We sell drives to builders of packaging and woodworking machines, and they keep asking for a motor to go with the 2 kW drive. I want our own low-inertia AC servo motor with a holding brake and an absolute encoder, about 12,000 a year. On our 200 V drive it has to give 6.37 N m at 3000 rpm, 19.1 N m peak and 5000 rpm at most, on 12.6 A rated and 42 A peak. The brake runs on 24 V and holds 8 N m with the power off. The drive reads a 23-bit multi-turn encoder over RS-485 at 5 V.

It must drop into machines already drawn: 100 mm square flange, 95 h7 pilot 3 mm high, four M6 bolts on a 115 mm circle, and a 24 h6 shaft with 40 mm usable, its tip 45 mm from the mounting face, an 8 x 7 x 36 key and an M8 thread in the end. Customers' cables end in an MS size 20-18 plug for power and brake, and a ten-way plug on a 25 mm square flange for the encoder. Keep it within 240 mm behind the mounting face, 115 mm above the shaft's axis and 7.5 kg, with rotor inertia under 4.5e-4 kg m2. Belts pull 490 N sideways at the middle of the usable shaft, and there can be 98 N along it. No fan, 40 °C air, coolant and dust about, so IP65 including the shaft.

Works cost should land under 160 euros. We machine, grind, wind, weld and assemble ourselves. Within a day's drive we can buy rubber parts, forgings, sheet metal, castings of every sort, mouldings, sintered parts, pressings, extrusions, circuit boards, heat treatment and coatings.

# The design

**Torque inside a 100 mm square**

1. The flange and bolt circle fix the outside, so torque must come from rotor radius and length. I take a 49 mm stator bore and an 80 mm stack. The shear in the air gap is then 6.37 / (2π × 0.0245² × 0.08) = 21 kPa rated and 63 kPa at peak, reasonable for strong magnets without a fan.

2. A 60 mm bore would need only 53 mm of stack, since torque goes with radius squared times length. But the inertia of core and magnets would rise by half, from 2.6e-4 to 3.9e-4 kg m2. With 1.2e-4 for shaft, bearings and brake, that makes 5.1e-4, over the limit. The 49 mm bore gives about 3.8e-4.

3. Ten poles carry two rows of NdFeB magnets on the rotor's surface. A glass band 0.25 mm thick holds them, leaving an air gap of 0.65 mm. At 5000 rpm each 12 g magnet pulls outward with 0.012 × 0.0218 × 524² = 72 N. Ten in a row put about 11 MPa in the band.

**Winding thick wire without a needle**

4. Twelve slots take one coil a tooth, four in series a phase. The wire is 1.6 mm: 12.6 A / 2.01 mm² = 6.3 A/mm². In a one-piece stator a needle would have to pass the slot mouths, opening nearly a third of the 12.8 mm tooth pitch. I split the core instead: a star of twelve teeth joined at the bore by 0.4 mm bridges, and a yoke shrunk over their wedged ends. Bobbins are wound on a plain spindle and pushed on from outside. This also serves the cost aim.

5. Eighteen turns a tooth make 72 a phase. I estimate 6.6 N m at 12.6 A and 19.9 N m at 42 A when hot, still to be tested.

6. Flux alternates at 5 × 5000 / 60 = 417 Hz, so star and yoke are 0.35 mm M270-35A. The rotor's flux is steady, and 0.5 mm M400-50A serves there.

**A body that carries heat, torque and mass**

7. The housing is a 6063-T6 extrusion between two A380 die castings. In cast iron its 0.77 kg would become 2.05 kg and the motor about 8.0 kg, over the limit. Milled from billet, each would waste 2.7 kg of aluminium, 33 tonnes a year. A single die casting would need draft along the 130 mm bore; at 1 degree that is 130 × tan 1° = 2.3 mm a side to turn away before it can grip the stator.

8. The stator is shrunk in with up to 0.18 mm of interference. At 80 K above room temperature the housing outgrows the steel by 11.4e-6 × 92 × 80 = 0.084 mm, and punching and boring tolerances can use up the rest. So epoxy fills two bands, each 7 mm wide. At peak torque they carry 19.1 / 0.046 = 415 N on 4050 mm², or 0.1 MPa.

9. Mounting bolts own the corners, so the M5 screws that tie flange and shield to the housing sit beside them in a pinwheel. Recesses along the housing let bolts and key pass.

**Belt pull on the shaft**

10. Bearing centres are 14 and 141 mm behind the face, and the pull acts 25 mm before it. The front bearing takes 490 × 166 / 127 = 640 N, the rear one 150 N. A 25 mm front bore would leave a 0.5 mm shoulder behind the customer's hub, so I use a 6206 on 30 mm. With up to 188 N axially it carries an equivalent 770 N on a rating near 19.5 kN: (19500 / 770)³ × 10⁶ / (60 × 5000) = 54,000 h at 5000 rpm, longer than its grease lasts.

11. The front 6206 is clamped and takes the 98 N. The rear 6204 slides against a 90 N wave washer, so the shaft can grow.

12. The C45 shaft is weakest in bending at a 24.4 mm relief behind its collar, where the rear bearing's 150 N acts on 111 mm: 32 × 16.7 / (π × 0.0244³) = 12 MPa. Peak torque makes it √(12² + 3 × 6.7²) = 17 MPa, and a notch factor of 3 about 50, against some 250 MPa for C45 in fatigue. A straight knurl drives the rotor core, because a punched bore scatters too much for a smooth press fit.

**Brake dust and heat beside an encoder**

13. Brake and encoder are bought; at this volume developing either would break the cost aim. Placed inside the rear bearing, the brake would shed lining dust into the winding. It sits behind the rear shield, which takes its 14.4 W. Six 84 N springs on two faces at 24 mm mean radius give 2 × 0.35 × 504 × 0.024 = 8.5 N m at a friction of 0.35. Springs of 70 N would give only 7.1 N m there, which could let a hanging load drop.

14. A moulded PPS bracket stands between brake and encoder, and closes the drum to narrow gaps.

**Leads and sealing**

15. A ring board joins the coils in series and in star; its copper tracks aren't in the model yet and have to be sized. A keyed plug reaches it through a window in the housing, and the brake's leads use the same window. Loops let the connector box be lifted 45 mm. The box is 29.5 mm high, which keeps the receptacle under the height limit.

16. Three O-rings of 1.5 mm cord in 1.15 mm of room are squeezed by 23%. Flat gaskets lie under the box and both receptacles, and a 30 x 40 lip seal closes the shaft. All are FKM, for heat and coolant.

**Making**

- Flange, shield, rear cover: die cast, then machined on seats, joints and holes.
- Housing, connector box: extruded and sawn; seats bored or faced.
- Laminations: progressive dies, then bonded into stacks.
- Bobbins, encoder bracket: moulded PPS-GF40.
- Shaft: turned, knurled, hardened under the seal, ground.
- Balance rings turned; bearing retainer stamped; gaskets and PET separators die cut; FR4 ring board from a board maker.
- Bought: bearings, magnets, brake, encoder, seals, connectors, screws.

**Assembly and service**

1. Push wound bobbins and separators on the star, shrink on the yoke, solder the board, varnish.
2. Fit the guide pin, heat the housing to 180 °C, slide in the epoxied stator, cure at 130 °C.
3. Press balance ring, core and second ring on the shaft; add magnets and band; balance. Fit the bearings, then flange and retainer.
4. Slide the rotor in and tighten the flange.
5. Thread the brake leads through the loose box and the window. Fit shield, hub, brake, bracket, encoder and cover.
6. Plug in the phases, screw down the earth, close the box; fit lip seal and key.

Four M3 screws free the cover, so brake and encoder can be changed without opening the winding.

**Check against the brief**

- Rated and peak torque, 5000 rpm on 200 V: to be tested.
- Brake, holding 8 N m: not shown. Item 13's 8.5 N m is only 6% over, which weak springs or wear can use up. The order must set a friction of at least 0.35 and 8 / (2 × 0.35 × 0.024) = 476 N of spring force with the gap worn; samples are to be tested so.
- Brake, lifting on 24 V: missed once the gap wears. With the coil hot and the supply down to 21.6 V I estimate a pull of 620 N against the springs' 504 N. But the pull can fall with the square of the gap, so at 0.15 × √(620 / 504) = 0.166 mm the brake may no longer lift. The maker must state how far the gap may wear; if it is further than that, a coil with more pull has to be worked out with him, and the model doesn't have one. Samples are to be tested hot, at the lowest voltage and with the gap worn to its limit.
- Encoder: met in 23-bit multi-turn, 5 V RS-485; the drive's data protocol is still to be asked of the buyer.
- Inertia: met, about 3.8e-4 of 4.5e-4 kg m2.
- Length behind the face: met, 215 of 240 mm. Height above the axis: met, 102.3 of 115 mm.
- Mass: met on an estimate of 6.7 of 7.5 kg; to be weighed.
- Shaft loads: met, by items 10 to 12.
- Flange, shaft and connector interfaces: met in size; the lettering of the power pins is to be checked on the first receptacle. The h7 and h6 limits have yet to go into the model, and the buyer must say which pin carries what in the customers' cables.
- IP65: to be tested.
- Continuous duty in 40 °C air: to be tested. I estimate 105 °C at the encoder, and 112 °C on a small bare mounting plate, against its 115 °C limit. This margin is narrow; if the test goes over, the encoder must be one for more heat.
- Cost: not costed, so the 160 euros aren't shown; quotes have to be summed before release. Extrusion, die castings, spindle winding and bought units serve it.

Trade-offs I accept:

- The glued stator cannot be replaced.
- The front balance ring is pressed over the knurl and scored, so it is also trapped between collar and core. If it can still turn when hot, which is to be tested, it must be bonded.
- Phase contacts rated 23 A see 42 A, which is for short peaks only.
- There is no winding thermometer; the drive must limit the load. Whether it can is an open question to the buyer.
- A full 98 N push to the rear just overcomes the 90 N washer, so the shaft can then shift by the front bearing's play.
- The PET separators need checking in the heat run; above 130 °C they must become aramid.
- The brake only holds; it isn't made to stop a turning load.

design.py (build123d, millimetres) builds the pieces and their assembly, and ends with product, the parts list, where each made piece names the folder of its shop programs. Its other words: bodies: what moves as one, the first standing still; joins: how the copies of a body hold; joints: a tree, each at 0 in the pose drawn; cables: drawn only; order: each copy with the way it comes from, and how far; show: about six seconds of the product at work; stands: false if it is held, hung or bolted down; mounted: what a wall, door or bench holds; in_place: wound, tied or threaded where it sits; carries: the load of its use; yearly: how many are made in a year; spec: the ratings, loads, sizes and flows of such a product; drives: what moves each axis; tools: tool points with their payload; tolerances: datums, sizes and fits that matter, by piece. Part 1 of 3:

FILE: design.py
"""Low-inertia AC servo motor: 100 mm frame, 2 kW, 200 V, with holding brake and absolute encoder.

The motor's own frame has z along the shaft, rearward from the mounting face, and y up.
"""
import math
from functools import cache

from build123d import *


# Threads and fits
PITCH = {2.5: 0.45, 3: 0.5, 4: 0.7, 5: 0.8, 8: 1.25}
CLEARANCE = {2.5: 2.9, 3: 3.4, 4: 4.5, 5: 5.5}
DRILL_POINT = 140
LEAD_IN = 0.5
RETAINER_THREAD, COVER_THREAD, BRAKE_THREAD, SIGNAL_THREAD = 9.5, 5.8, 11.2, 6.5  # depths of the tapped holes
SPIGOT_PLAY = 0.04  # comes off each spigot
BEARING_GRIP = 0.01  # k5 on both journals
KEY_GRIP = 0.02  # both keyways are P9
CORE_GRIP, RING_GRIP = 0.035, 0.07  # of the rotor's core, and of the aluminium rings, which lose 0.03 when hot
STATOR_GRIP = 0.18  # shrunk in at 180 C, on a film of epoxy
STAR_GRIP = 0.02  # of the teeth in the yoke, which goes on at 120 C; the housing's grip adds to it
STOCK = 0.6  # on the machined faces of the die castings
DRAFT_OUT, DRAFT_IN = 2, 3
CORD, GROOVE_W, GROOVE_DEEP, GROOVE_AT = 1.5, 2, 1.15, 2.5  # O-rings; the groove starts GROOVE_AT from the spigot's root

FRAME, FLANGE_T, FLANGE_R = 100, 10, 10
PILOT_D, PILOT_H = 95, 3
BOLT_CIRCLE, BOLT_HOLE = 115, 7
BOLT_AT = BOLT_CIRCLE / 2 * math.cos(math.radians(45))
RECESS_IN, RECESS_OUT, RECESS_DEEP = 54.5, 80, 0.5
LOCATING_AT, LOCATING_D = (36.5, 46.8), 2.5
LOCATING_DEEP = 5
TIE_AT, TIE_M, TIE_L = (44.7, 29), 5, 16  # flange and shield screws, as two pinwheels
NOTCH_W, NOTCH_DEEP = 9.8, 6.7
SEAL_D, SEAL_SUNK = 40, 0.3
SEAL_W, SEAL_STOP_D, SEAL_STOP_T = 5, 36, 1.2  # the stop's back is left as cast, clear of the circlip's lugs
FLANGE_FLOOR, FLANGE_RIB = 1.5, 3  # inner face of the front wall, and the ribs on it
FLANGE_WALL, CORNER_FROM, CORNER_FLOOR = 2.5, 10, 3.5  # round the pockets under the housing's face
FRONT_SPIGOT_D, SPIGOT_L, SPIGOT_WALL = 90.5, 6, 3
FRONT_BEARING, FRONT_BEARING_Z = (30, 62, 16), 6  # 6206, the fixed bearing
BOSS_WALL, OUTER_RING_STOP = 3.6, 55
RETAINER_D, RETAINER_T, RETAINER_NIP = 82, 1.9, 0.15  # the ring, up to 0.12 narrow, stands proud by the nip and is always clamped
RETAINER_SCREW_R, RETAINER_M, RETAINER_SCREW_L, LOBE_GAP = 35, 4, 10, 14
RETAINER_Z = FRONT_BEARING_Z + FRONT_BEARING[2]

# Housing
HOUSING_L, CROWN_R, CORNER_RECESS_R, EDGE_R = 130, 650, 7.2, 3
EXTRUDED_BORE, STATOR_D, REAR_SPIGOT_D = 89, 92, 92.5
BOND_AT, BOND_L, BOND_DEEP, BOND_RAMP = (51.5, 86.5), 7, 0.15, 2  # two shallow bands in the stator's seat hold the epoxy
MOUTH = (0.6, 1.6)  # 20 degree lead-in for an O-ring: across, along
TIE_THREAD = 13
PAD_Y, PAD_L = 49.5, 42  # flat under the connector box
WINDOW_W, WINDOW_L, WINDOW_R, WINDOW_Z, WINDOW_LIP = 23, 8, 2, 129.5, 0.7  # way for the phase plug and the brake leads; the gasket's lip keeps them off its edge
EARTH_AT, EARTH_M, EARTH_L = (12, -2), 4, 8  # from the middle of the pad: across, forward
LUG_D, LUG_T, LUG_REACH, LUG_TUBE, LUG_TURN = 8, 1.6, 14, (4.2, 7), 127
PIN_AT, PIN_D, PIN_L, PIN_WALL, PIN_PROUD = (-11.4, 7), 3, 8, 0.6, 1.8  # guides the stator in, so that its socket comes under the window; it carries no torque
PIN_PLAY = 0.2  # in the groove that runs the length of the yoke

# Rear shield, from its front face
SHIELD_Z, SHIELD_T = FLANGE_T + HOUSING_L, 6
PLATFORM_D, PLATFORM_H = 76.5, 7  # centres the cover and carries the brake
BRAKE_PILOT, BRAKE_PLAY = 1, 0.1  # the platform's rim centres the brake
REAR_BEARING, REAR_SEAT_PLAY = (20, 47, 14), 0.02  # 6204, slides in its seat
REAR_BEARING_Z = SHIELD_Z - SPIGOT_L
WAVE_OD, WAVE_ID, WAVE_T, WAVE_HIGH = 46.6, 39.2, 0.6, 2.2  # 3.9 high when free, 90 N as fitted
WAVE_SEAT = REAR_BEARING[2] - SPIGOT_L + WAVE_HIGH
SHIELD_HOLE, SHIELD_WALL, SHIELD_RIB, SHIELD_RIB_TOP = 21, 3, 7.5, -2.2
LEAD_HOLE_D, LEAD_HOLE_R, LEAD_SINK_D = 6, 31.5, 8.4  # the brake's plug passes it, before the slit grommet goes in
GROMMET_BORE, GROMMET_D, GROMMET_BARB, GROMMET_LIP, GROMMET_WALL = 4, 8, 6.6, 1.5, 1.5

# Rear cover, from its front face
COVER_Z, COVER_L = SHIELD_Z + SHIELD_T, 69
FOOT_T, FOOT_ARM, EAR_R, COVER_SCREW_R = 9, 48, 6, 44
COVER_M, COVER_SCREW_L, COVER_SEAT, COVER_SEAT_D = 3, 12, 7, 6.2
COVER_WALL, COVER_DRAFT, COVER_BORE_L = 2.6, 1.5, PLATFORM_H + BRAKE_PILOT + 0.5
PRY_W, PRY_IN, PRY_DEEP, PRY_R = 10, 3, 1.5, 3.2  # notches for a screwdriver, above and below
DRUM_D, DRUM_L, DRUM_SHOULDER, DRUM_R = 81, 38, 2, 4  # round the brake and the encoder's bracket
HOOD_W, HOOD_R = 53.6, 12  # round the encoder, at the rear end
TOWER_Z, TOWER_W, TOWER_R, TOWER_TOP = 200, 25, 3, 53.3
TOWER_BORE = 17

# Connector box and power receptacle: MIL-DTL-5015 shell size 20, insert 20-18
BOX_Z, BOX_W, BOX_R, BOX_TOP = 117, 40, 4, 79
BOX_WALL, BOX_POST_R = 3.3, 3.7
BOX_RIM, BOX_GASKET_W, BOX_GASKET_R = 0.7, 38.4, 3.2  # the bare rim earths the box and limits the gasket's squeeze
GASKET_T, GASKET_GAP, GASKET_WEB = 1, 0.8, 3  # thickness free and squeezed, and least width
PLATE_W, PLATE_T, PLATE_R, PLATE_HOLES = 38.1, 4.2, 3, 29.4
BARREL_D, BARREL_TOP, BARREL_PLAIN, BARREL_PITCH = 31.75, 102.3, 5, 25.4 / 18
BARREL_BORE, SKIRT_D, SKIRT_L, CUP_L, CUP_WALL = 26.5, 27.5, 6, 5, 0.6
CONTACT_R, BOX_M, BOX_SCREW_L = 7.6, 3, 40
SLEEVE_T, SLEEVE_NECK = 0.25, 2.5  # shrunk over the solder cups of phases and brake, and on along the lead
POWER_GASKET_W, POWER_GASKET_HOLE = 37.5, 28.5
BOX_H, PLATE_Y, INSERT_TOP = BOX_TOP - PAD_Y, BOX_TOP + GASKET_GAP, PLATE_T + 3

# Encoder receptacle: ten ways, under its dust cap
SIGNAL_T, SIGNAL_HOLES, SIGNAL_M = 2, 20, 2.5
CAP_D, CAP_TOP, CAP_RIM, CAP_TABS = 19.4, 65, (20.6, 2), (26.5, 6)
SIGNAL_BARREL, SIGNAL_SKIRT, SIGNAL_SCREW_L, SIGNAL_PITCH = 17.4, (14, 5), 8, 2.6
SIGNAL_Y, SIGNAL_CUP = TOWER_TOP + GASKET_GAP, SIGNAL_SKIRT[1] + 3

# Stator: a star of twelve teeth, wound bobbins pushed on from outside, and a yoke shrunk over them.
# When hot, 72 turns a phase give 6.6 N m at 12.6 A and 19.9 N m at 42 A.
TEETH, STATOR_TURN, SHEET, SHEETS = 12, 15, 0.35, 229
STACK_Z, STACK_L = 34, round(SHEET * SHEETS, 2)
STATOR_BORE, TOOTH_W, TOOTH_FROM, TOOTH_TO = 49, 6.6, 25.8, 41.2  # along a tooth: start and end of its shank
BRIDGE_T, BRIDGE_L, BRIDGE_MOUTH = 0.4, 2.4, 5  # joins two teeth at the bore, and saturates
TOOTH_SEAT, TOOTH_WEDGE = 1, 15  # a tooth's end wedges in the yoke: deep, angle of its flanks
BOBBIN_WALL, BOBBIN_PLAY, BOBBIN_END_PLAY, BOBBIN_DRAFT = 1, 0.05, 0.2, 0.5
SADDLE_R, SADDLE_HOLLOW = 2.4, (4.4, 1.2)  # under the end turns; its hollow: wide, high
INNER_CHEEK, OUTER_CHEEK, CHEEK_R = (7.5, 7.5), (8.5, 11), 2  # how far they stand beyond the stack: front, rear
SEPARATOR_T, SEPARATOR_W, SEPARATOR_R, SEPARATOR_AT, SEPARATOR_OUT = 0.25, 15.5, 1, 26.9, 7  # between neighbouring coils, and beyond both ends of the stack
WIRE_D, ENAMEL, WIRE_PITCH, LAYERS = 1.6, 0.02, 1.67, (8, 6, 4)  # 18 turns a tooth, each layer in the grooves of the last
CROSSOVER_RISE = {8: 1.7, 9: 1.7, 10: 0.3, 11: 0.3, 12: 0.3, 13: 0.3, 14: 2, 15: 1.6, 16: 2, 17: 2}  # turns that climb over those below at the rear end
BOBBIN_W = TOOTH_W + 2 * (BOBBIN_PLAY + BOBBIN_WALL)
FIRST_TURN = (TOOTH_FROM + TOOTH_TO - BOBBIN_PLAY - WIRE_PITCH * (LAYERS[0] - 1)) / 2
BOARD_OD, BOARD_ID, BOARD_T, WIRE_HOLE, WIRE_TIP = 88, 51, 2, 1.9, 0.8
BOARD_Z = STACK_Z + STACK_L + OUTER_CHEEK[1]

# Socket of the phases on the board's back, and the plug that comes down through the window
PHASE_X, PHASE_PITCH, TERMINAL_Y, TERMINAL_HIGH = 1.5, 6, 34, 3.5
TERMINAL_PIN, TERMINAL_HOLE, TERMINAL_D, TERMINAL_L, TERMINAL_TIP = 1.8, 2, 2.4, 8, 0.4
PHASE_PLUG, PHASE_PLUG_Y, PHASE_PLUG_IN = (17, 4, 20), 36, 7  # wide, thick, long; its nose; how far it goes in
SOCKET_WALL, SOCKET_PLAY = 0.55, 0.05
TERMINALS = {phase: (PHASE_X + PHASE_PITCH * k, TERMINAL_Y) for phase, k in (("U", 1), ("V", 0), ("W", -1))}  # U and W each stand over a coil of their own phase, and V between the two
LEAD_Z = BOARD_Z + BOARD_T + TERMINAL_HIGH
PHASE_WIRE, EARTH_WIRE, SIGNAL_WIRE = 2.2, 1.7, 0.9  # over their ETFE insulation
BRAKE_WIRE = 1.8  # ETFE wire in a glass-silicone sleeve from cup to plug: double insulation against the phases

# Rotor: ten poles
POLES, CORE_SEAT_D, MAGNET_SEAT, RIB_D = 10, 25, 20, 43.4
MAGNET_W, MAGNET_L, MAGNET_OD, MAGNET_ROWS, MAGNET_PLAY, BAND_T = 12, 40, 47.2, 2, 0.1, 0.25  # air gap 0.65
CORE_SHEET, CORE_L = 0.5, MAGNET_ROWS * MAGNET_L  # its flux is steady, so a thicker and plainer sheet serves
CORE_HOLE_D, CORE_HOLE_R = 3, 16  # for the pins on which the stack is pressed and baked
BALANCE_D, BALANCE_T, BALANCE_BORE = 44, 4, CORE_SEAT_D + CORE_GRIP - RING_GRIP

# Shaft; the key is GB/T 1096 form C
SHAFT_D, SHAFT_OUT, SHAFT_USABLE, SHAFT_FILLET, SHAFT_CHAMFER = 24, 45, 40, 1, 0.6
KEY, KEYWAY_DEEP, END_M, END_THREAD, END_SINK = (8, 7, 36), 4, 8, 16, 9.2
COLLAR_D, NECK_D, RELIEF = 36, 19.6, (2, 0.3)
FRONT_CLIP = dict(groove=28.6, t=1.5, lug=5, back=3.5, hole=2, wide=4, gap=4.2)  # DIN 471 30
HUB_CLIP = dict(groove=15.2, t=1, lug=3.7, back=2.2, hole=1.7, wide=3.4, gap=3.3)  # DIN 471 16
CLIP_PLAY = 0.1
KNURL_D, KNURL_PITCH, KNURL_L = 25.2, 0.5, 30  # straight knurl DIN 82 RAA, drawn plain: it drives the rotor's core, which the ground lands beside it centre
KNURL_Z = STACK_Z + (CORE_L - KNURL_L) / 2
HUB_SEAT_D, HUB_PLAY, HUB_Z, HUB_L, HUB_KEY, HUB_KEYWAY_DEEP = 16, 0.02, 163, 13, (5, 5, 12), 3
TAPER_D, TAPER_Z, TAPER_L, TAPER = 9, 181, 10, 0.1  # 1:10 seat of the encoder
TAIL_M, TAIL_THREAD, TAIL_SCREW_L, TAIL_SINK = 4, 9, 12, 5.4
SHAFT_END = TAPER_Z + TAPER_L

# Holding brake, 8 N m, from the platform, which takes the heat of its magnet.
# At 21.6 V, with the coil at 140 C and the gap unworn, it pulls 620 N against springs of 504 N.
BRAKE_Z, BRAKE_D, BRAKE_BORE = COVER_Z + PLATFORM_H, 70, 27
MAGNET_BODY_L, BRAKE_GAP, ARMATURE_T, DISC_T, END_PLATE_T = 15, 0.15, 4.35, 3, 3
BRAKE_COIL, DISC_D, LINING_W = (38, 54, 10.5), 54, 6  # coil: inside, outside, deep
BRAKE_SCREW_R, BRAKE_M, BRAKE_SCREW_L, SCALLOP_W = 31, 4, 25, 7.6  # the screws' heads lie in scallops of the plates
SPACERS, SPACER_D, SPACER_STUD, SPACER_THREAD = 3, 6.5, (4, 6), 6
BRAKE_SPRINGS, BRAKE_SPRING_D, BRAKE_SPRING_WIRE, BRAKE_SPRING_SEAT = 6, 5.6, 1.1, 11  # 84 N each, 14.2 long when free
HUB_FLATS, HUB_CORNERS = 21, 26
BRAKE_FLAT, LEAD_NOTCH, BRAKE_DUCT = 31, (6, 1.5, 6), 2.5  # the socket lies in the open on a flat of the rim; notch: wide, deep, long
BRAKE_PLUG, BRAKE_PLUG_IN, BRAKE_PLUG_PITCH = (4.6, 3.4, 8), 4, 2  # wide, thick, long; how far it goes in
BRAKE_PLUG_Y, BRAKE_PLUG_AT = BRAKE_FLAT + 2.7, MAGNET_BODY_L - BRAKE_DUCT
DISC_AT = MAGNET_BODY_L + BRAKE_GAP + ARMATURE_T
BRAKE_L = DISC_AT + DISC_T + END_PLATE_T

# Encoder's bracket, from the back of the brake: it shuts off the brake's heat and dust
BRACKET_LIFT, BRACKET_T, BRACKET_D, BRACKET_SKIRT, BRACKET_PLAY = 1, 1.6, 72.8, 2.5, 0.2  # air gap, floor, and the skirt that centres it on the brake
BRACKET_BORE, BRACKET_COLLAR = HUB_SEAT_D + 0.6, 0.7  # gap seal round the shaft, and how far it reaches into the brake
BRACKET_M, BRACKET_SCREW_L, BRACKET_SEAT_D = 3, 6, 6.4
INSERT_D, INSERT_L, TETHER_SEAT = 4, 4, 5.5

# Encoder, from the back of the brake
ENCODER_Z, ENCODER_D, ENCODER_LIFT, ENCODER_BOARD, ENCODER_BOARD_T = BRAKE_Z + BRAKE_L, 40, 4, 20.5, 1.6
ENCODER_HUB_D, ENCODER_WEB, ENCODER_HOLE, CODE_DISC = 13, 17.5, 9, (34, 1, 17.5)  # disc: across, thick, from the brake
TETHER_R, TETHER_T, TETHER_M, TETHER_SCREW_L = 24, 0.3, 3, 5
PLUG, PLUG_Y, PLUG_PITCH = (11, 4, 3), 17, 1.25  # wide, long, thick

NAMEPLATE, NAMEPLATE_Z = (60, 30, 0.15), 70
WASHERS = {3: (5.6, 1), 4: (7.6, 0.9), 5: (9.2, 1.2)}  # spring washers: across, thick

ON_BASE = (Align.CENTER, Align.CENTER, Align.MIN)
FROM_AXIS = (Align.MIN, Align.CENTER)


def tan(degrees):
    return math.tan(math.radians(degrees))


def turned(point, degrees):
    c, s = math.cos(math.radians(degrees)), math.sin(math.radians(degrees))
    return point[0] * c - point[1] * s, point[0] * s + point[1] * c


def ring_of(point, count=4, start=0):
    return [turned(point, start + 360 / count * k) for k in range(count)]


BOLTS = ring_of((BOLT_AT, BOLT_AT))
FRONT_TIES, REAR_TIES = ring_of(TIE_AT), ring_of((TIE_AT[0], -TIE_AT[1]))
RETAINER_SCREWS = ring_of((RETAINER_SCREW_R, 0))
COVER_SCREWS, BRAKE_SCREWS = ring_of((COVER_SCREW_R, 0), start=45), ring_of((BRAKE_SCREW_R, 0), start=45)
SPRING_PLACES, SPACER_PLACES = ring_of((BRAKE_SCREW_R, 0), BRAKE_SPRINGS), ring_of((0, -BRAKE_SCREW_R), SPACERS)
TETHER_SCREWS = ring_of((TETHER_R, 0), 2, 45)
BOX_SCREWS, SIGNAL_SCREWS = ring_of((PLATE_HOLES / 2, PLATE_HOLES / 2)), ring_of((SIGNAL_HOLES / 2, SIGNAL_HOLES / 2))
SHEET_PLACES, CORE_PLACES = [STACK_Z + SHEET * k for k in range(SHEETS)], [STACK_Z + CORE_SHEET * k for k in range(round(CORE_L / CORE_SHEET))]
TOOTH_ANGLES = [STATOR_TURN + 360 / TEETH * k for k in range(TEETH)]
CONTACTS = {"I": (0, 0), **dict(zip("HGFEDCBA", ring_of((0, CONTACT_R), 8)))}  # insert 20-18 of MIL-STD-1651: seen on the pins, A to H run clockwise, with H at the key
SIGNAL_CONTACTS = [(SIGNAL_PITCH * (k - (n - 1) / 2), SIGNAL_PITCH * row) for row, n in ((-1, 3), (0, 4), (1, 3)) for k in range(n)]


def outline(corners, plane=Plane.XY):
    """A closed outline; a corner's third number is its radius."""
    with BuildSketch(plane) as flat:
        Polygon(*[corner[:2] for corner in corners], align=None)
        for x, y, radius in (corner for corner in corners if len(corner) == 3):
            fillet(flat.vertices().sort_by_distance((x, y, 0))[0], radius)
    return flat.sketch


def half_section(*corners):
    """An outline in radius and height, to be revolved about z."""
    return outline(corners, Plane.XZ)


def drafted(face, high, angle):
    """A level face drawn up along z, with its sides leaning in."""
    with BuildPart() as body:
        extrude(face, high, dir=(0, 0, 1))
        draft(body.faces().filter_by(Plane.XY, reverse=True), Plane.XY.offset(face.center().Z), angle)
    return body.part


def edges_at(body, z):
    return body.edges().filter_by_position(Axis.Z, z - 0.01, z + 0.01).filter_by(Plane.XY)


def drilled_depth(size, thread):
    return round(thread + 1.5 * PITCH[size] + 0.1, 1)


@cache
def blind_hole(d, deep, size=0, thread=0):
    """The room of a drilled hole, from z = 0 down, tapped with size to the depth of thread."""
    tapped = [(d / 2, -thread), (size / 2, -thread), (size / 2, 0)] if size else [(d / 2, 0)]
    with BuildPart() as room:
        revolve(half_section((0, 0), (0, -deep - d / 2 / tan(DRILL_POINT / 2)), (d / 2, -deep), *tapped), Axis.Z)
    return room.part


def tapped_hole(size, thread):
    return blind_hole(size - PITCH[size], drilled_depth(size, thread), size, thread)


@cache
def cored_lead(size, deep):
    """The room of a die's pin, from z = 0 down, which the tap drill opens out."""
    mouth = (size - PITCH[size]) / 2 - 0.1
    with BuildPart() as room:
        revolve(half_section((0, 0), (0, -deep), (mouth - deep * tan(1.2), -deep, 0.6), (mouth, 0)), Axis.Z)
    return room.part


def facing(points, z, way):
    """Places on the plane z whose own z points to the rear (1) or to the front (-1)."""
    return [Location((x, y, z), (0 if way > 0 else 180, 0, 0)) for x, y in points]


def upright(y, z):
    """A level plane on top of the motor; its own y points to the front."""
    return Plane((0, y, z), x_dir=(1, 0, 0), z_dir=(0, 1, 0))


def spigot(d, root, way, length):
    """Corners of a spigot with its O-ring groove, from the root to the tip."""
    r, floor = (d - SPIGOT_PLAY) / 2, d / 2 - GROOVE_DEEP
    steps = [(r, 0), (r, GROOVE_AT), (floor, GROOVE_AT), (floor, GROOVE_AT + GROOVE_W), (r, GROOVE_AT + GROOVE_W), (r, length - LEAD_IN), (r - LEAD_IN, length)]
    return [(radius, root + way * z) for radius, z in steps]


@cache
def frame_outline():
    """Four crowned sides, with each corner recessed about its mounting bolt."""
    with BuildSketch() as flat:
        Rectangle(FRAME + 2, FRAME + 2)
        for centre in ring_of((CROWN_R - FRAME / 2, 0)):
            with Locations(centre):
                Circle(CROWN_R, mode=Mode.INTERSECT)
        with Locations(*ring_of((BOLT_AT - CORNER_RECESS_R + FRAME / 2,) * 2)):
            RectangleRounded(FRAME, FRAME, CORNER_RECESS_R, mode=Mode.SUBTRACT)
        fillet([v for v in flat.vertices() if max(abs(v.X), abs(v.Y)) > FRAME / 2 - 2 and min(abs(v.X), abs(v.Y)) > FRAME / 4], EDGE_R)
    return flat.sketch


@cache
def flange_casting():
    """The die parts on the rear face."""
    parting, nose, pilot = FLANGE_T + STOCK, -PILOT_H - STOCK, PILOT_D / 2 + STOCK + 0.2
    floor, slope = -PILOT_H + RECESS_DEEP, RECESS_DEEP + STOCK
    boss, boss_top, seat = FRONT_BEARING[1] / 2 + BOSS_WALL + 0.5, RETAINER_Z - RETAINER_NIP + STOCK, FRONT_BEARING[1] / 2 - STOCK
    ring_in, ring_out, ring_top = FRONT_SPIGOT_D / 2 - SPIGOT_WALL, FRONT_SPIGOT_D / 2 + STOCK, FLANGE_T + SPIGOT_L + STOCK
    seal, seal_stop = SEAL_D / 2 - STOCK, -PILOT_H + SEAL_SUNK + SEAL_W - STOCK
    with BuildPart() as casting:
        with BuildSketch(Plane.XY.offset(parting)):
            RectangleRounded(FRAME, FRAME, FLANGE_R)
        extrude(amount=FLANGE_T + 2 * STOCK, dir=(0, 0, -1), taper=DRAFT_OUT)
        revolve(half_section((0, 0), (pilot + 0.15, 0), (pilot, nose), (RECESS_OUT / 2 + STOCK, nose), (RECESS_OUT / 2 + STOCK - slope, floor),
                             (RECESS_IN / 2 - STOCK + slope, floor), (RECESS_IN / 2 - STOCK, nose), (0, nose)), Axis.Z)
        revolve(half_section((ring_in, parting), (ring_out, parting), (ring_out - 0.2, ring_top), (ring_in + 0.3, ring_top)), Axis.Z)
        # bearing boss, with four cored lobes for the retainer's screws
        with BuildSketch(Plane.XY.offset(parting)) as lobed:
            Circle(boss)
            with Locations(*RETAINER_SCREWS):
                Circle(RETAINER_M + 0.4)
            fillet([v for v in lobed.vertices() if min(abs(v.X), abs(v.Y)) > 1], 1.5)
        extrude(amount=boss_top - parting, taper=DRAFT_OUT)
        with Locations(*facing(RETAINER_SCREWS, boss_top, 1)):
            add(cored_lead(RETAINER_M, RETAINER_THREAD), mode=Mode.SUBTRACT)
        # eight pockets leave the ribs
        with BuildSketch(Plane.XY.offset(parting)) as pockets:
            Circle(ring_in)
            add(lobed.sketch_local, mode=Mode.SUBTRACT)
            with PolarLocations(0, 8, 22.5):
                Rectangle(FRAME, FLANGE_RIB, align=FROM_AXIS, mode=Mode.SUBTRACT)
            fillet([v for v in pockets.vertices() if min(abs(v.X), abs(v.Y)) > 2 * RETAINER_M], 2)
        extrude(amount=parting - FLANGE_FLOOR, dir=(0, 0, -1), taper=DRAFT_OUT, mode=Mode.SUBTRACT)
        fillet(edges_at(casting, FLANGE_FLOOR), 0.8)
        # the corners are cored out where the housing's face covers them
        with BuildSketch(Plane.XY.offset(parting)) as corners:
            Rectangle(FRAME - 2 * FLANGE_WALL, FRAME - 2 * FLANGE_WALL)
            Circle(ring_out + 0.3, mode=Mode.SUBTRACT)
            with Locations(*ring_of((BOLT_AT - CORNER_RECESS_R + FRAME / 2,) * 2)):
                RectangleRounded(FRAME + 2, FRAME + 2, CORNER_RECESS_R + 1, mode=Mode.SUBTRACT)
            with Locations(*FRONT_TIES):
                Circle(NOTCH_W / 2 + FLANGE_WALL, mode=Mode.SUBTRACT)
            with PolarLocations(0, 4):
                Rectangle(FRAME, 2 * CORNER_FROM, align=FROM_AXIS, mode=Mode.SUBTRACT)
            fillet([v for v in corners.vertices() if abs(max(abs(v.X), abs(v.Y)) - BOLT_AT) > 0.01], 1)
        extrude(amount=parting - CORNER_FLOOR, dir=(0, 0, -1), taper=DRAFT_IN, mode=Mode.SUBTRACT)
        fillet(edges_at(casting, CORNER_FLOOR), 0.5)
        # cored seats of seal and bearing, with a channel between them
        stop, cheek, hole, back = OUTER_RING_STOP / 2, SEAL_D / 2 + 3, SEAL_STOP_D / 2 - STOCK, seal_stop + STOCK + SEAL_STOP_T
        revolve(half_section((0, nose), (seal + 0.25, nose), (seal, seal_stop), (hole, seal_stop), (hole + 0.15, back), (cheek, back),
                             (cheek + 0.2, FLANGE_FLOOR, 1), (stop - 0.3, FLANGE_FLOOR, 1), (stop, FRONT_BEARING_Z + STOCK), (seat - 0.2, FRONT_BEARING_Z + STOCK),
                             (seat + 0.45, boss_top), (0, boss_top)), Axis.Z, mode=Mode.SUBTRACT)
        # the bearing's shoulder is left out at each lobe
        with BuildSketch(Plane.XY.offset(FRONT_BEARING_Z + STOCK)) as gaps:
            Rectangle(FRAME, LOBE_GAP)
            Rectangle(LOBE_GAP, FRAME)
            Circle(seat - 0.3, mode=Mode.INTERSECT)
            Circle(cheek + 1, mode=Mode.SUBTRACT)
            fillet(gaps.vertices(), 1.5)
        extrude(amount=FRONT_BEARING_Z + STOCK - FLANGE_FLOOR + 0.5, dir=(0, 0, -1), taper=DRAFT_IN, mode=Mode.SUBTRACT)
        # notches for the screw heads, and cored bolt holes
        with BuildSketch(Plane.XY.offset(NOTCH_DEEP)):
            with PolarLocations(0, 4):
                with Locations((TIE_AT[0] + NOTCH_W / 2, TIE_AT[1])):
                    SlotCenterToCenter(NOTCH_W, NOTCH_W)
        extrude(amount=NOTCH_DEEP - nose, dir=(0, 0, -1), taper=-DRAFT_OUT, mode=Mode.SUBTRACT)
        with Locations(*facing(BOLTS, -STOCK, 1)):
            Cone(BOLT_HOLE / 2 - 0.2, BOLT_HOLE / 2 - 0.8, FLANGE_T + 2 * STOCK, align=ON_BASE, mode=Mode.SUBTRACT)
    return casting.part


def flange_front_cut():
    """Turned outline from the pilot's face to the mounting face."""
    r = (PILOT_D - SPIGOT_PLAY / 2) / 2
    return [(r - LEAD_IN, -PILOT_H), (r, -PILOT_H + LEAD_IN), (r, 0)]


def flange_seal_cut():
    """Bored outline of the seal's seat."""
    r, stop = SEAL_D / 2, -PILOT_H + SEAL_SUNK + SEAL_W
    return [(r + 0.4, -PILOT_H), (r, -PILOT_H + 0.8), (r, stop), (SEAL_STOP_D / 2, stop), (SEAL_STOP_D / 2, FRONT_BEARING_Z - 1)]


def flange_bearing_cut():
    """Bored outline of the fixed bearing's seat."""
    r, top = FRONT_BEARING[1] / 2, RETAINER_Z - RETAINER_NIP
    return [(r + LEAD_IN, top), (r, top - LEAD_IN), (r, FRONT_BEARING_Z), (OUTER_RING_STOP / 2 - 1, FRONT_BEARING_Z)]


def make_front_flange():
    boss_top, ring_top, ring_in = RETAINER_Z - RETAINER_NIP, FLANGE_T + SPIGOT_L, FRONT_SPIGOT_D / 2 - SPIGOT_WALL - 0.5
    with BuildPart() as flange:
        add(flange_casting())
        revolve(half_section(*flange_front_cut(), (FRAME, 0), (FRAME, -10), (0, -10), (0, FRONT_BEARING_Z - 1), *flange_seal_cut()[::-1]), Axis.Z, mode=Mode.SUBTRACT)
        revolve(half_section((FRAME, FLANGE_T), *spigot(FRONT_SPIGOT_D, FLANGE_T, 1, SPIGOT_L), (ring_in, ring_top), (ring_in, boss_top),
                             *flange_bearing_cut(), (0, FRONT_BEARING_Z), (0, 30), (FRAME, 30)), Axis.Z, mode=Mode.SUBTRACT)
        with Locations(*BOLTS):
            Hole(BOLT_HOLE / 2)
        with Locations(*FRONT_TIES):
            Hole(CLEARANCE[TIE_M] / 2)
        with Locations(*facing(ring_of(LOCATING_AT, 2), 0, -1)):
            add(blind_hole(LOCATING_D, LOCATING_DEEP), mode=Mode.SUBTRACT)
        with Locations(*facing(RETAINER_SCREWS, boss_top, 1)):
            add(tapped_hole(RETAINER_M, RETAINER_THREAD), mode=Mode.SUBTRACT)
    return flange.part


def housing_bore():
    """From the rear: the shield's seat, the stator's seat with its bands and its shoulder, and the flange's seat."""
    rear, stator, front, step = REAR_SPIGOT_D / 2, STATOR_D / 2, FRONT_SPIGOT_D / 2, HOUSING_L - SPIGOT_L - 0.5
    band = [(stator, BOND_L + BOND_RAMP), (stator + BOND_DEEP, BOND_L), (stator + BOND_DEEP, 0), (stator, -BOND_RAMP)]
    bands = [(r, start - FLANGE_T + z) for start in BOND_AT[::-1] for r, z in band]
    return [(rear + MOUTH[0], HOUSING_L), (rear, HOUSING_L - MOUTH[1]), (rear, step), (stator, step - 1), *bands, (stator, STACK_Z - FLANGE_T),
            (front, STACK_Z - FLANGE_T), (front, MOUTH[1]), (front + MOUTH[0], 0)]


def make_housing():
    with BuildPart() as housing:
        extrude(frame_outline(), HOUSING_L, dir=(0, 0, 1))
        revolve(half_section((0, 0), (0, HOUSING_L), *housing_bore()), Axis.Z, mode=Mode.SUBTRACT)
        with Locations(*facing(FRONT_TIES, 0, -1), *facing(REAR_TIES, HOUSING_L, 1)):
            add(tapped_hole(TIE_M, TIE_THREAD), mode=Mode.SUBTRACT)
        pad = upright(PAD_Y, BOX_Z - FLANGE_T)
        with BuildSketch(pad):
            Rectangle(FRAME, PAD_L)
        extrude(amount=2, mode=Mode.SUBTRACT)
        with BuildSketch(pad):
            with Locations((0, BOX_Z - WINDOW_Z)):
                RectangleRounded(WINDOW_W, WINDOW_L, WINDOW_R)
            with Locations(*BOX_SCREWS):
                Circle(BOX_M / 2)
            with Locations(EARTH_AT):
                Circle(EARTH_M / 2)
            with Locations(PIN_AT):
                Circle(PIN_D / 2)
        extrude(amount=-10, mode=Mode.SUBTRACT)
    return housing.part


@cache
def shield_casting():
    """The die parts on the front face."""
    front, back, top = -SPIGOT_L - STOCK, SHIELD_T + STOCK, SHIELD_T + PLATFORM_H + STOCK
    seat, boss, rim = REAR_BEARING[1] / 2 - STOCK, REAR_BEARING[1] / 2 + BOSS_WALL, BRAKE_D / 2 - STOCK
    ring_in, ring_out, platform, hole = REAR_SPIGOT_D / 2 - SPIGOT_WALL - 0.3, REAR_SPIGOT_D / 2 + STOCK, PLATFORM_D / 2 + STOCK, SHIELD_HOLE / 2 - STOCK
    with BuildPart() as casting:
        with BuildSketch(Plane.XY.offset(-STOCK)):
            add(frame_outline())
        extrude(amount=SHIELD_T + 2 * STOCK, dir=(0, 0, 1), taper=DRAFT_OUT)
        revolve(half_section((0, 0), (ring_out, 0), (ring_out - 0.25, front), (ring_in + 0.2, front), (ring_in, SHIELD_RIB_TOP), (boss + 0.2, SHIELD_RIB_TOP), (boss, front), (0, front)), Axis.Z)
        revolve(half_section((0, back), (platform, back), (platform - 0.3, top + BRAKE_PILOT), (rim, top + BRAKE_PILOT), (rim - 0.2, top), (0, top)), Axis.Z)
        # four pockets in two depths leave the ribs that carry the screws of brake and cover
        for outside, inside, rib, start, floor in ((ring_in - 0.3, boss + 0.25, SHIELD_RIB, SHIELD_RIB_TOP, SHIELD_T - SHIELD_WALL),
                                                   (PLATFORM_D / 2 - SHIELD_WALL + 0.2, boss + 0.55, SHIELD_RIB + 1, SHIELD_T - SHIELD_WALL, SHIELD_T + PLATFORM_H - SHIELD_WALL)):
            with BuildSketch(Plane.XY.offset(start), mode=Mode.PRIVATE) as pockets:
                Circle(outside)
                Circle(inside, mode=Mode.SUBTRACT)
                with PolarLocations(0, 4, 45):
                    Rectangle(FRAME, rib, align=FROM_AXIS, mode=Mode.SUBTRACT)
                fillet(pockets.vertices(), 2.5)
            for pocket in pockets.sketch.faces():
                add(drafted(pocket, floor - start, DRAFT_IN), mode=Mode.SUBTRACT)
        fillet(edges_at(casting, SHIELD_T + PLATFORM_H - SHIELD_WALL), 0.6)
        revolve(half_section((0, front), (seat + 0.45, front), (seat - 0.2, WAVE_SEAT - STOCK), (hole + 0.2, WAVE_SEAT - STOCK), (hole, top), (0, top)), Axis.Z, mode=Mode.SUBTRACT)
        with Locations(*facing(BRAKE_SCREWS, top, 1)):
            add(cored_lead(BRAKE_M, BRAKE_THREAD - 2), mode=Mode.SUBTRACT)
    return casting.part


def shield_bearing_cut():
    """Bored outline of the sliding bearing's seat and the shaft's passage."""
    r = (REAR_BEARING[1] + REAR_SEAT_PLAY) / 2
    return [(r + LEAD_IN, -SPIGOT_L), (r, -SPIGOT_L + LEAD_IN), (r, WAVE_SEAT), (SHIELD_HOLE / 2, WAVE_SEAT), (SHIELD_HOLE / 2, SHIELD_T + PLATFORM_H + 1)]


def shield_brake_cut():
    """Bored outline of the brake's seat."""
    r, top = (BRAKE_D + BRAKE_PLAY) / 2, SHIELD_T + PLATFORM_H
    return [(r + 0.3, top + BRAKE_PILOT), (r, top + BRAKE_PILOT - 0.3), (r, top), (SHIELD_HOLE / 2 - 0.5, top)]


def make_rear_shield():
    top = SHIELD_T + PLATFORM_H
    with BuildPart() as shield:
        add(shield_casting())
        revolve(half_section((FRAME, 0), *spigot(REAR_SPIGOT_D, 0, -1, SPIGOT_L), *shield_bearing_cut(), (0, top + 1), (0, -10), (FRAME, -10)), Axis.Z, mode=Mode.SUBTRACT)
        revolve(half_section((FRAME, SHIELD_T), *spigot(PLATFORM_D, SHIELD_T, 1, PLATFORM_H + BRAKE_PILOT), *shield_brake_cut(), (0, top), (0, 20), (FRAME, 20)), Axis.Z, mode=Mode.SUBTRACT)
        with Locations(*REAR_TIES):
            Hole(CLEARANCE[TIE_M] / 2)
        with Locations((0, LEAD_HOLE_R, top + BRAKE_PILOT)):
            CounterBoreHole(LEAD_HOLE_D / 2, LEAD_SINK_D / 2, BRAKE_PILOT + SHIELD_WALL - GROMMET_WALL)
        with Locations(*facing(COVER_SCREWS, SHIELD_T, 1)):
            add(tapped_hole(COVER_M, COVER_THREAD), mode=Mode.SUBTRACT)
        with Locations(*facing(BRAKE_SCREWS, top, 1)):
            add(tapped_hole(BRAKE_M, BRAKE_THREAD), mode=Mode.SUBTRACT)
    return shield.part


@cache
def cover_outside():
    """Foot, drum and hood part on the foot's face; a slide from above forms the tower."""
    drum, drum_end = DRUM_D / 2, DRUM_D / 2 - (DRUM_L - FOOT_T) * tan(COVER_DRAFT)
    hood_l = COVER_L - DRUM_L
    with BuildPart() as cover:
        with BuildSketch(Plane.XY.offset(-STOCK)) as foot:
            Rectangle(FRAME + 2, FOOT_ARM)
            Rectangle(FOOT_ARM, FRAME + 2)
            add(frame_outline(), mode=Mode.INTERSECT)
            Circle(drum + 2.5)
            with Locations(*COVER_SCREWS):
                Circle(EAR_R)
            fillet([v for v in foot.vertices() if FOOT_ARM / 2 - 0.1 < min(abs(v.X), abs(v.Y)) < FOOT_ARM / 2 + 4], 1.2)
        extrude(amount=FOOT_T + 2 * STOCK, dir=(0, 0, 1), taper=COVER_DRAFT)
        # the foot's back and the drum's shoulder slope, so that the slide has draft on them
        revolve(half_section((0, FOOT_T + STOCK), (drum - 2, FOOT_T + STOCK), (drum + 15, FOOT_T - 0.3), (drum + 15, FOOT_T + 2), (0, FOOT_T + 2)), Axis.Z, mode=Mode.SUBTRACT)
        revolve(half_section((0, FOOT_T), (drum, FOOT_T), (drum_end, DRUM_L, DRUM_R), (HOOD_W / 2 - 2, DRUM_L + DRUM_SHOULDER), (0, DRUM_L + DRUM_SHOULDER)), Axis.Z)
        with BuildSketch(Plane.XY.offset(DRUM_L)):
            RectangleRounded(*[HOOD_W + 2 * hood_l * tan(COVER_DRAFT)] * 2, HOOD_R + hood_l * tan(COVER_DRAFT))
        extrude(amount=hood_l, taper=COVER_DRAFT)
        fillet(cover.faces().sort_by(Axis.Z)[-1].edges(), 1.5)
        with BuildSketch(upright(TOWER_TOP + STOCK, TOWER_Z - COVER_Z)):
            RectangleRounded(TOWER_W, TOWER_W, TOWER_R)
        extrude(amount=TOWER_TOP + STOCK - HOOD_W / 2 + 1, dir=(0, -1, 0), taper=-0.8)
        with Locations(*facing(COVER_SCREWS, COVER_SEAT, 1)):
            Cone(COVER_SEAT_D / 2, COVER_SEAT_D / 2 + 0.2, 4, align=ON_BASE, mode=Mode.SUBTRACT)
    return cover.part


@cache
def cover_room():
    """What the core forms: the room for brake and encoder, and pockets in the foot's arms."""
    mouth, end, hood_l = PLATFORM_D / 2 - 0.3, DRUM_L - COVER_WALL, COVER_L - DRUM_L
    with BuildPart() as room:
        with BuildSketch(Plane.XY.offset(end)):
            RectangleRounded(*[HOOD_W - 2 * COVER_WALL + 2 * hood_l * tan(COVER_DRAFT)] * 2, HOOD_R - COVER_WALL + hood_l * tan(COVER_DRAFT))
        extrude(amount=hood_l, taper=COVER_DRAFT)
        fillet(room.faces().sort_by(Axis.Z)[-1].edges(), 1)
        revolve(half_section((0, -STOCK), (mouth, -STOCK), (mouth - end * tan(DRAFT_OUT - 0.2), end + 0.4, DRUM_R / 2), (HOOD_W / 2 - 4, end + DRUM_SHOULDER), (0, end + DRUM_SHOULDER)), Axis.Z)
        with BuildSketch(Plane.XY.offset(-STOCK)) as pockets:
            Rectangle(FRAME - 2 * COVER_WALL - 1, FOOT_ARM - 2 * COVER_WALL - 1)
            Rectangle(FOOT_ARM - 2 * COVER_WALL - 1, FRAME - 3 * PRY_IN)
            Circle(PLATFORM_D / 2 + COVER_WALL + 0.4, mode=Mode.SUBTRACT)
            fillet(pockets.vertices(), 1.5)
        extrude(amount=FOOT_T - COVER_WALL, dir=(0, 0, 1), taper=DRAFT_IN)
    return room.part


@cache
def tower_passage():
    """The slide's pin, which meets the core."""
    deep = TOWER_TOP + STOCK - HOOD_W / 2 + 2 * COVER_WALL
    with BuildPart() as pin:
        with Locations(upright(TOWER_TOP + STOCK - deep, TOWER_Z - COVER_Z).location):
            Cone(TOWER_BORE / 2 - deep * tan(DRAFT_OUT), TOWER_BORE / 2, deep, align=ON_BASE)
    return pin.part


@cache
def cover_casting():
    with BuildPart() as casting:
        add(cover_outside())
        add(cover_room(), mode=Mode.SUBTRACT)
        add(tower_passage(), mode=Mode.SUBTRACT)
    return casting.part


def make_rear_cover():
    r = PLATFORM_D / 2
    with BuildPart() as cover:
        add(cover_casting())
        revolve(half_section((0, -2), (FRAME, -2), (FRAME, 0), (r + MOUTH[0], 0), (r, MOUTH[1]), (r, COVER_BORE_L), (0, COVER_BORE_L)), Axis.Z, mode=Mode.SUBTRACT)
        with Locations(*COVER_SCREWS):
            Hole(CLEARANCE[COVER_M] / 2)
        with BuildSketch():
            with Locations(*ring_of((0, FRAME / 2 - PRY_IN + PRY_W / 2), 2)):
                RectangleRounded(PRY_W, PRY_W, PRY_R)
        extrude(amount=PRY_DEEP, mode=Mode.SUBTRACT)
        with Locations(upright(TOWER_TOP, TOWER_Z - COVER_Z).location):
            Box(2 * TOWER_W, 2 * TOWER_W, 2, align=ON_BASE, mode=Mode.SUBTRACT)
            with Locations(*SIGNAL_SCREWS):
                add(tapped_hole(SIGNAL_M, SIGNAL_THREAD), mode=Mode.SUBTRACT)
    return cover.part


def box_room(inside, post):
    """A square with a post in each corner."""
    with BuildSketch() as room:
        Rectangle(inside, inside)
        with Locations(*ring_of((PLATE_HOLES / 2 - post + BOX_W / 2,) * 2)):
            RectangleRounded(BOX_W, BOX_W, post, mode=Mode.SUBTRACT)
        fillet([v for v in room.vertices() if max(abs(v.X), abs(v.Y)) > inside / 2 - 0.1], 1)
    return room.sketch


@cache
def box_outline():
    """The extrusion, before its posts are drilled."""
    with BuildSketch() as flat:
        RectangleRounded(BOX_W, BOX_W, BOX_R)
        add(box_room(BOX_W - 2 * BOX_WALL, BOX_POST_R), mode=Mode.SUBTRACT)
    return flat.sketch


def make_connector_box():
    with BuildPart() as box:
        extrude(box_outline(), BOX_H, dir=(0, 0, 1))
        with BuildSketch():
            RectangleRounded(BOX_W - 2 * BOX_RIM, BOX_W - 2 * BOX_RIM, BOX_R - BOX_RIM)
        extrude(amount=GASKET_GAP, mode=Mode.SUBTRACT)
        with Locations(*BOX_SCREWS):
            Hole(CLEARANCE[BOX_M] / 2)
    return box.part


def gasket(width, radius, openings, screws, hole):
    with BuildPart() as flat:
        with BuildSketch():
            RectangleRounded(width, width, radius)
            add(openings, mode=Mode.SUBTRACT)
            with Locations(*screws):
                Circle(hole / 2, mode=Mode.SUBTRACT)
        extrude(amount=GASKET_T)
    return flat.part


def box_gasket_openings():
    """One round the earth lug and the pin, and one that serves the window as a grommet."""
    window, long = BOX_Z - WINDOW_Z, WINDOW_L - 2 * WINDOW_LIP
    with BuildSketch() as openings:
        add(box_room(BOX_GASKET_W - 2 * GASKET_WEB, BOX_M / 2 + GASKET_WEB))
        with Locations((0, window + long / 2 + GASKET_WEB)):
            Rectangle(BOX_W, BOX_W, align=(Align.CENTER, Align.MAX), mode=Mode.SUBTRACT)
        with Locations((0, window)):
            RectangleRounded(WINDOW_W - 2 * WINDOW_LIP, long, WINDOW_R - WINDOW_LIP)
    return openings.faces()


def make_box_gasket():
    return gasket(BOX_GASKET_W, BOX_GASKET_R, box_gasket_openings(), BOX_SCREWS, BOX_M)


def make_power_gasket():
    """Squeezed, it grips the plain shanks of the screws and keeps water out of their holes."""
    return gasket(POWER_GASKET_W, PLATE_R, Face(Wire.make_circle(POWER_GASKET_HOLE / 2)), BOX_SCREWS, BOX_M)


def make_signal_gasket():
    return gasket(TOWER_W, TOWER_R, Face(Wire.make_circle(TOWER_BORE / 2)), SIGNAL_SCREWS, CLEARANCE[SIGNAL_M])

def shaft_front():
    """Corners of the shaft from the output end to the collar."""
    out, journal, shoulder = SHAFT_D / 2, (FRONT_BEARING[0] + BEARING_GRIP) / 2, SHAFT_USABLE - SHAFT_OUT
    return [(out - SHAFT_CHAMFER, -SHAFT_OUT), (out, SHAFT_CHAMFER - SHAFT_OUT), (out, shoulder, SHAFT_FILLET), (journal - SHAFT_CHAMFER, shoulder), (journal, shoulder + SHAFT_CHAMFER),
            (journal, RETAINER_Z), (COLLAR_D / 2 - 0.3, RETAINER_Z), (COLLAR_D / 2, RETAINER_Z + 0.3)]


def taper_radius(z):
    """Of the shaft's seat and of the encoder's hub."""
    return (TAPER_D - TAPER * (z - TAPER_Z)) / 2


def shaft_rear():
    """Corners of the shaft from the encoder's taper to the collar."""
    journal, core, collar = (REAR_BEARING[0] + BEARING_GRIP) / 2, (CORE_SEAT_D + CORE_GRIP) / 2, STACK_Z - BALANCE_T
    tip, hub, neck = taper_radius(SHAFT_END - 0.3), (HUB_SEAT_D - HUB_PLAY) / 2, NECK_D / 2
    journal_end, core_end = REAR_BEARING_Z + REAR_BEARING[2], STACK_Z + CORE_L + BALANCE_T
    return [(tip - 0.3, SHAFT_END), (tip, SHAFT_END - 0.3), (TAPER_D / 2, TAPER_Z), (hub - LEAD_IN, TAPER_Z), (hub, TAPER_Z - LEAD_IN), (hub, HUB_Z),
            (neck - 0.3, HUB_Z), (neck, HUB_Z - 0.3), (neck, journal_end + 1), (journal, journal_end), (journal, REAR_BEARING_Z), (core - 0.5, REAR_BEARING_Z),
            (core - 0.2, REAR_BEARING_Z - 0.3), (core - 0.2, core_end + 2), (core, core_end), (core, collar), (COLLAR_D / 2 - 0.3, collar), (COLLAR_D / 2, collar - 0.3)]


# Grooves for the two circlips, and run-outs for the grinding wheel and the knurl: floor's diameter, from, wide
SHAFT_GROOVES = {"front clip": (FRONT_CLIP["groove"], FRONT_BEARING_Z - FRONT_CLIP["t"] - CLIP_PLAY, FRONT_CLIP["t"] + CLIP_PLAY),
                 "front journal": (FRONT_BEARING[0] - 2 * RELIEF[1], RETAINER_Z - RELIEF[0], RELIEF[0]),
                 "core seat": (CORE_SEAT_D - 2 * RELIEF[1], STACK_Z - BALANCE_T, RELIEF[0]),
                 "before the knurl": (CORE_SEAT_D - 2 * RELIEF[1], KNURL_Z - RELIEF[0], RELIEF[0]),
                 "behind the knurl": (CORE_SEAT_D - 2 * RELIEF[1], KNURL_Z + KNURL_L, RELIEF[0]),
                 "rear journal": (REAR_BEARING[0] - 2 * RELIEF[1], REAR_BEARING_Z, RELIEF[0]),
                 "hub clip": (HUB_CLIP["groove"], HUB_Z + HUB_L, HUB_CLIP["t"] + CLIP_PLAY)}


def keyseat(r, z):
    """A plane on the side of the keys: its x runs rearward, its z points outward."""
    return Plane((-r, 0, z), x_dir=(0, 0, 1), z_dir=(-1, 0, 0))


def make_shaft():
    with BuildPart() as shaft:
        revolve(half_section((0, -SHAFT_OUT), *shaft_front(), *shaft_rear()[::-1], (0, SHAFT_END)), Axis.Z)
        for d, z, wide in SHAFT_GROOVES.values():
            revolve(half_section((d / 2, z), (COLLAR_D, z), (COLLAR_D, z + wide), (d / 2, z + wide)), Axis.Z, mode=Mode.SUBTRACT)
        with BuildSketch(keyseat(SHAFT_D / 2 - KEYWAY_DEEP, -SHAFT_OUT)):
            SlotOverall(2 * KEY[2], KEY[0] - KEY_GRIP)
        with BuildSketch(keyseat(HUB_SEAT_D / 2 - HUB_KEYWAY_DEEP, HUB_Z + HUB_L / 2)):
            SlotOverall(HUB_KEY[2], HUB_KEY[0] - KEY_GRIP)
        extrude(amount=KEY[1], mode=Mode.SUBTRACT)
        for z, way, size, thread, sink in ((-SHAFT_OUT, -1, END_M, END_THREAD, END_SINK), (SHAFT_END, 1, TAIL_M, TAIL_THREAD, TAIL_SINK)):
            with Locations(*facing([(0, 0)], z, way)):
                add(tapped_hole(size, thread), mode=Mode.SUBTRACT)
                Cone(0, sink / 2, sink / 2 / tan(30), align=(Align.CENTER, Align.CENTER, Align.MAX), mode=Mode.SUBTRACT)  # 60 degree centre
    return shaft.part


def both_sides(side):
    """Corners beside the tooth on the x axis, and their mirror images beside the next."""
    return [*side, *[turned((x, -y), 360 / TEETH) for x, y in side[::-1]]]


def tooth_flank(x):
    """A point on the flank of a tooth's wedge."""
    return x, TOOTH_W / 2 - (x - TOOTH_TO) * tan(TOOTH_WEDGE)


def slot_corners():
    """One slot of the star, open to the outside."""
    half = 180 / TEETH
    return both_sides([turned((STATOR_BORE / 2 + BRIDGE_T, -BRIDGE_L / 2), half), (TOOTH_FROM, beside_slot(TOOTH_FROM, BRIDGE_MOUTH)), (TOOTH_FROM, TOOTH_W / 2),
                       tooth_flank(TOOTH_TO), tooth_flank(TOOTH_TO + 4 * TOOTH_SEAT)])


def beside_slot(x, wide):
    """Where a strip of that width, down the middle of a slot, has its edge."""
    return x * tan(180 / TEETH) - wide / 2 / math.cos(math.pi / TEETH)


def star_rim():
    """The ends of the teeth lie on this polygon."""
    x = TOOTH_TO + TOOTH_SEAT + STAR_GRIP / 2
    return ring_of((x, beside_slot(x, 0)), TEETH)


def make_stator_lamination():
    """The star: twelve teeth, joined by bridges at the bore."""
    with BuildPart() as lamination:
        with BuildSketch():
            add(outline(star_rim()))
            Circle(STATOR_BORE / 2, mode=Mode.SUBTRACT)
            with PolarLocations(0, TEETH):
                add(outline(slot_corners()), mode=Mode.SUBTRACT)
        extrude(amount=SHEET, dir=(0, 0, 1))
    return lamination.part


def yoke_opening():
    """A flat behind each bobbin, with a seat for the tooth's end."""
    seat = [tooth_flank(TOOTH_TO + TOOTH_SEAT), tooth_flank(TOOTH_TO)]
    corners = [*[(x, -y) for x, y in seat[::-1]], *seat, (TOOTH_TO, beside_slot(TOOTH_TO, 0))]
    return [turned(corner, 360 / TEETH * k) for k in range(TEETH) for corner in corners]


def pin_groove():
    """Upright in the motor, behind a tooth."""
    half, floor = (PIN_D + PIN_PLAY) / 2, PAD_Y + PIN_PROUD - PIN_L - PIN_PLAY
    return [turned((PIN_AT[0] + x, y), -STATOR_TURN) for x, y in ((-half, floor), (half, floor), (half, STATOR_D / 2), (-half, STATOR_D / 2))]


def make_yoke_lamination():
    with BuildPart() as lamination:
        with BuildSketch():
            Circle((STATOR_D + STATOR_GRIP) / 2)
            add(outline(yoke_opening()), mode=Mode.SUBTRACT)
            add(outline(pin_groove()), mode=Mode.SUBTRACT)
        extrude(amount=SHEET, dir=(0, 0, 1))
    return lamination.part


def magnet_pocket():
    half = MAGNET_W / 2 + MAGNET_PLAY
    return [(MAGNET_SEAT, -half), (RIB_D / 2 + 0.5, -half), (RIB_D / 2 + 0.5, half), (MAGNET_SEAT, half)]


def make_rotor_lamination():
    with BuildPart() as lamination:
        with BuildSketch():
            Circle(RIB_D / 2)
            Circle(CORE_SEAT_D / 2, mode=Mode.SUBTRACT)
            with PolarLocations(0, POLES):
                add(outline(magnet_pocket()), mode=Mode.SUBTRACT)
            with PolarLocations(CORE_HOLE_R, POLES // 2):
                Circle(CORE_HOLE_D / 2, mode=Mode.SUBTRACT)
        extrude(amount=CORE_SHEET)
    return lamination.part


def make_balance_ring():
    with BuildPart() as ring:
        Cylinder(BALANCE_D / 2, BALANCE_T, align=ON_BASE)
        Hole(BALANCE_BORE / 2)
        chamfer(ring.edges().filter_by(GeomType.CIRCLE), LEAD_IN)
    return ring.part


def make_bearing_retainer():
    with BuildPart() as plate:
        with BuildSketch():
            Circle(RETAINER_D / 2)
            Circle(OUTER_RING_STOP / 2, mode=Mode.SUBTRACT)
            with Locations(*RETAINER_SCREWS):
                Circle(CLEARANCE[RETAINER_M] / 2, mode=Mode.SUBTRACT)
        extrude(amount=RETAINER_T)
    return plate.part


def across_tooth(x):
    """A plane across the tooth on the x axis, about the middle of the stack."""
    return Plane((x, 0, STACK_L / 2), x_dir=(0, 1, 0), z_dir=(1, 0, 0))


@cache
def bobbin_tunnel(way):
    """The room of one of the two cores that meet in the middle of the bobbin."""
    middle, long = (TOOTH_FROM + TOOTH_TO) / 2, STACK_L + 2 * BOBBIN_END_PLAY
    with BuildPart() as room:
        with BuildSketch(across_tooth(middle)):
            Rectangle(TOOTH_W + 2 * BOBBIN_PLAY, long)
        extrude(amount=middle - TOOTH_FROM + 1, dir=(way, 0, 0), taper=-BOBBIN_DRAFT)
        with BuildSketch(across_tooth(middle)):
            RectangleRounded(SADDLE_HOLLOW[0], long + 2 * SADDLE_HOLLOW[1], 1)
        extrude(amount=middle - TOOTH_FROM + 1, dir=(way, 0, 0), taper=-BOBBIN_DRAFT)
    return room.part


def bobbin_cheek(back, face, beyond):
    """It reaches the separator on both sides, and thins toward them."""
    half, front, rear = beside_slot(min(back, face), SEPARATOR_T), -beyond[0], STACK_L + beyond[1]
    lean = math.copysign(half - BOBBIN_W / 2, back - face) * tan(BOBBIN_DRAFT)
    side, edge = [(back, half), (face + lean, half), (face, BOBBIN_W / 2)], [(half, front + half * tan(1), CHEEK_R), (half, rear - half * tan(1), CHEEK_R)]
    with BuildPart() as cheek:
        extrude(outline([*side, *[(x, -y) for x, y in side[::-1]]], Plane.XY.offset(front - 1)), rear - front + 2, dir=(0, 0, 1))
        extrude(outline([(0, front), *edge, (0, rear), *[(-y, z, r) for y, z, r in edge[::-1]]], Plane.YZ), STATOR_D, dir=(1, 0, 0), mode=Mode.INTERSECT)
    return cheek.part


def make_tooth_insulator():
    """A bobbin in one piece, shut all round the tooth on the x axis; from any turn to the iron it is 2.5 or more round its cheeks."""
    back = TOOTH_TO - BOBBIN_PLAY
    with BuildPart() as bobbin:
        with BuildSketch(across_tooth(TOOTH_FROM)):
            RectangleRounded(BOBBIN_W, STACK_L + 2 * (BOBBIN_END_PLAY + SADDLE_R), SADDLE_R)
        extrude(amount=back - TOOTH_FROM)
        add(bobbin_cheek(TOOTH_FROM, TOOTH_FROM + BOBBIN_WALL, INNER_CHEEK))
        add(bobbin_cheek(back, back - BOBBIN_WALL, OUTER_CHEEK))
        for way in (1, -1):
            add(bobbin_tunnel(way), mode=Mode.SUBTRACT)
    return bobbin.part


def make_phase_separator():
    """A flat strip down the middle of a slot."""
    with BuildPart() as strip:
        with BuildSketch():
            RectangleRounded(SEPARATOR_W, STACK_L + 2 * SEPARATOR_OUT, SEPARATOR_R)
        extrude(amount=SEPARATOR_T)
    return strip.part


def coil_legs():
    """Where each straight leg lies beside the tooth on the x axis, in the order of winding."""
    legs = []
    for layer, count in enumerate(LAYERS):
        side = (BOBBIN_W + WIRE_PITCH) / 2 + layer * WIRE_PITCH * math.cos(math.radians(30))
        places = [FIRST_TURN + WIRE_PITCH * (k - layer % 2 / 2) for k in range(LAYERS[0] - count, LAYERS[0])]
        for x in places[::-1] if layer % 2 else places:
            legs += [(x, -side), (x, side)]
    return legs


def coil_runs():
    """Each leg as x, y, and the heights at which it starts and ends."""
    front, lead = -BOBBIN_END_PLAY, STACK_L + OUTER_CHEEK[1] + BOARD_T + WIRE_TIP
    rear = [lead, *[STACK_L + BOBBIN_END_PLAY + CROSSOVER_RISE.get(turn, 0) for turn in range(1, sum(LAYERS))], lead]
    return [(x, y, front, rear[k // 2 + 1]) if k % 2 else (x, y, rear[k // 2], front) for k, (x, y) in enumerate(coil_legs())]


def bend_radius(here, there):
    """Of the end turn between two legs, which follows the saddle or the layer below."""
    return min(abs(here[1]), abs(there[1])) - BOBBIN_W / 2 + SADDLE_R


def make_coil():
    runs = coil_runs()
    with BuildPart() as coil:
        with BuildLine() as path:
            for (x, y, start, end), following in zip(runs, [*runs[1:], None]):
                Line((x, y, start), (x, y, end))
                if following:
                    here, there, r = Vector(x, y, end), Vector(following[:3]), bend_radius((x, y), following)
                    out, across = Vector(0, 0, end - start).normalized(), (there - here).normalized()
                    TangentArc(here, here + (out + across) * r, tangent=out)
                    Line(here + (out + across) * r, there + (out - across) * r)
                    TangentArc(there + (out - across) * r, there, tangent=across)
        with BuildSketch(Plane(runs[0][:3])):
            Circle(WIRE_D / 2 + ENAMEL)
        sweep(path=path.wire())
    return coil.part


def make_connection_board():
    with BuildPart() as board:
        with BuildSketch():
            Circle(BOARD_OD / 2)
            Circle(BOARD_ID / 2, mode=Mode.SUBTRACT)
            with Locations(*[turned(end, angle) for angle in TOOTH_ANGLES for end in (coil_legs()[0], coil_legs()[-1])]):
                Circle(WIRE_HOLE / 2, mode=Mode.SUBTRACT)
            with Locations(*TERMINALS.values()):
                Circle(TERMINAL_HOLE / 2, mode=Mode.SUBTRACT)
        extrude(amount=BOARD_T)
    return board.part
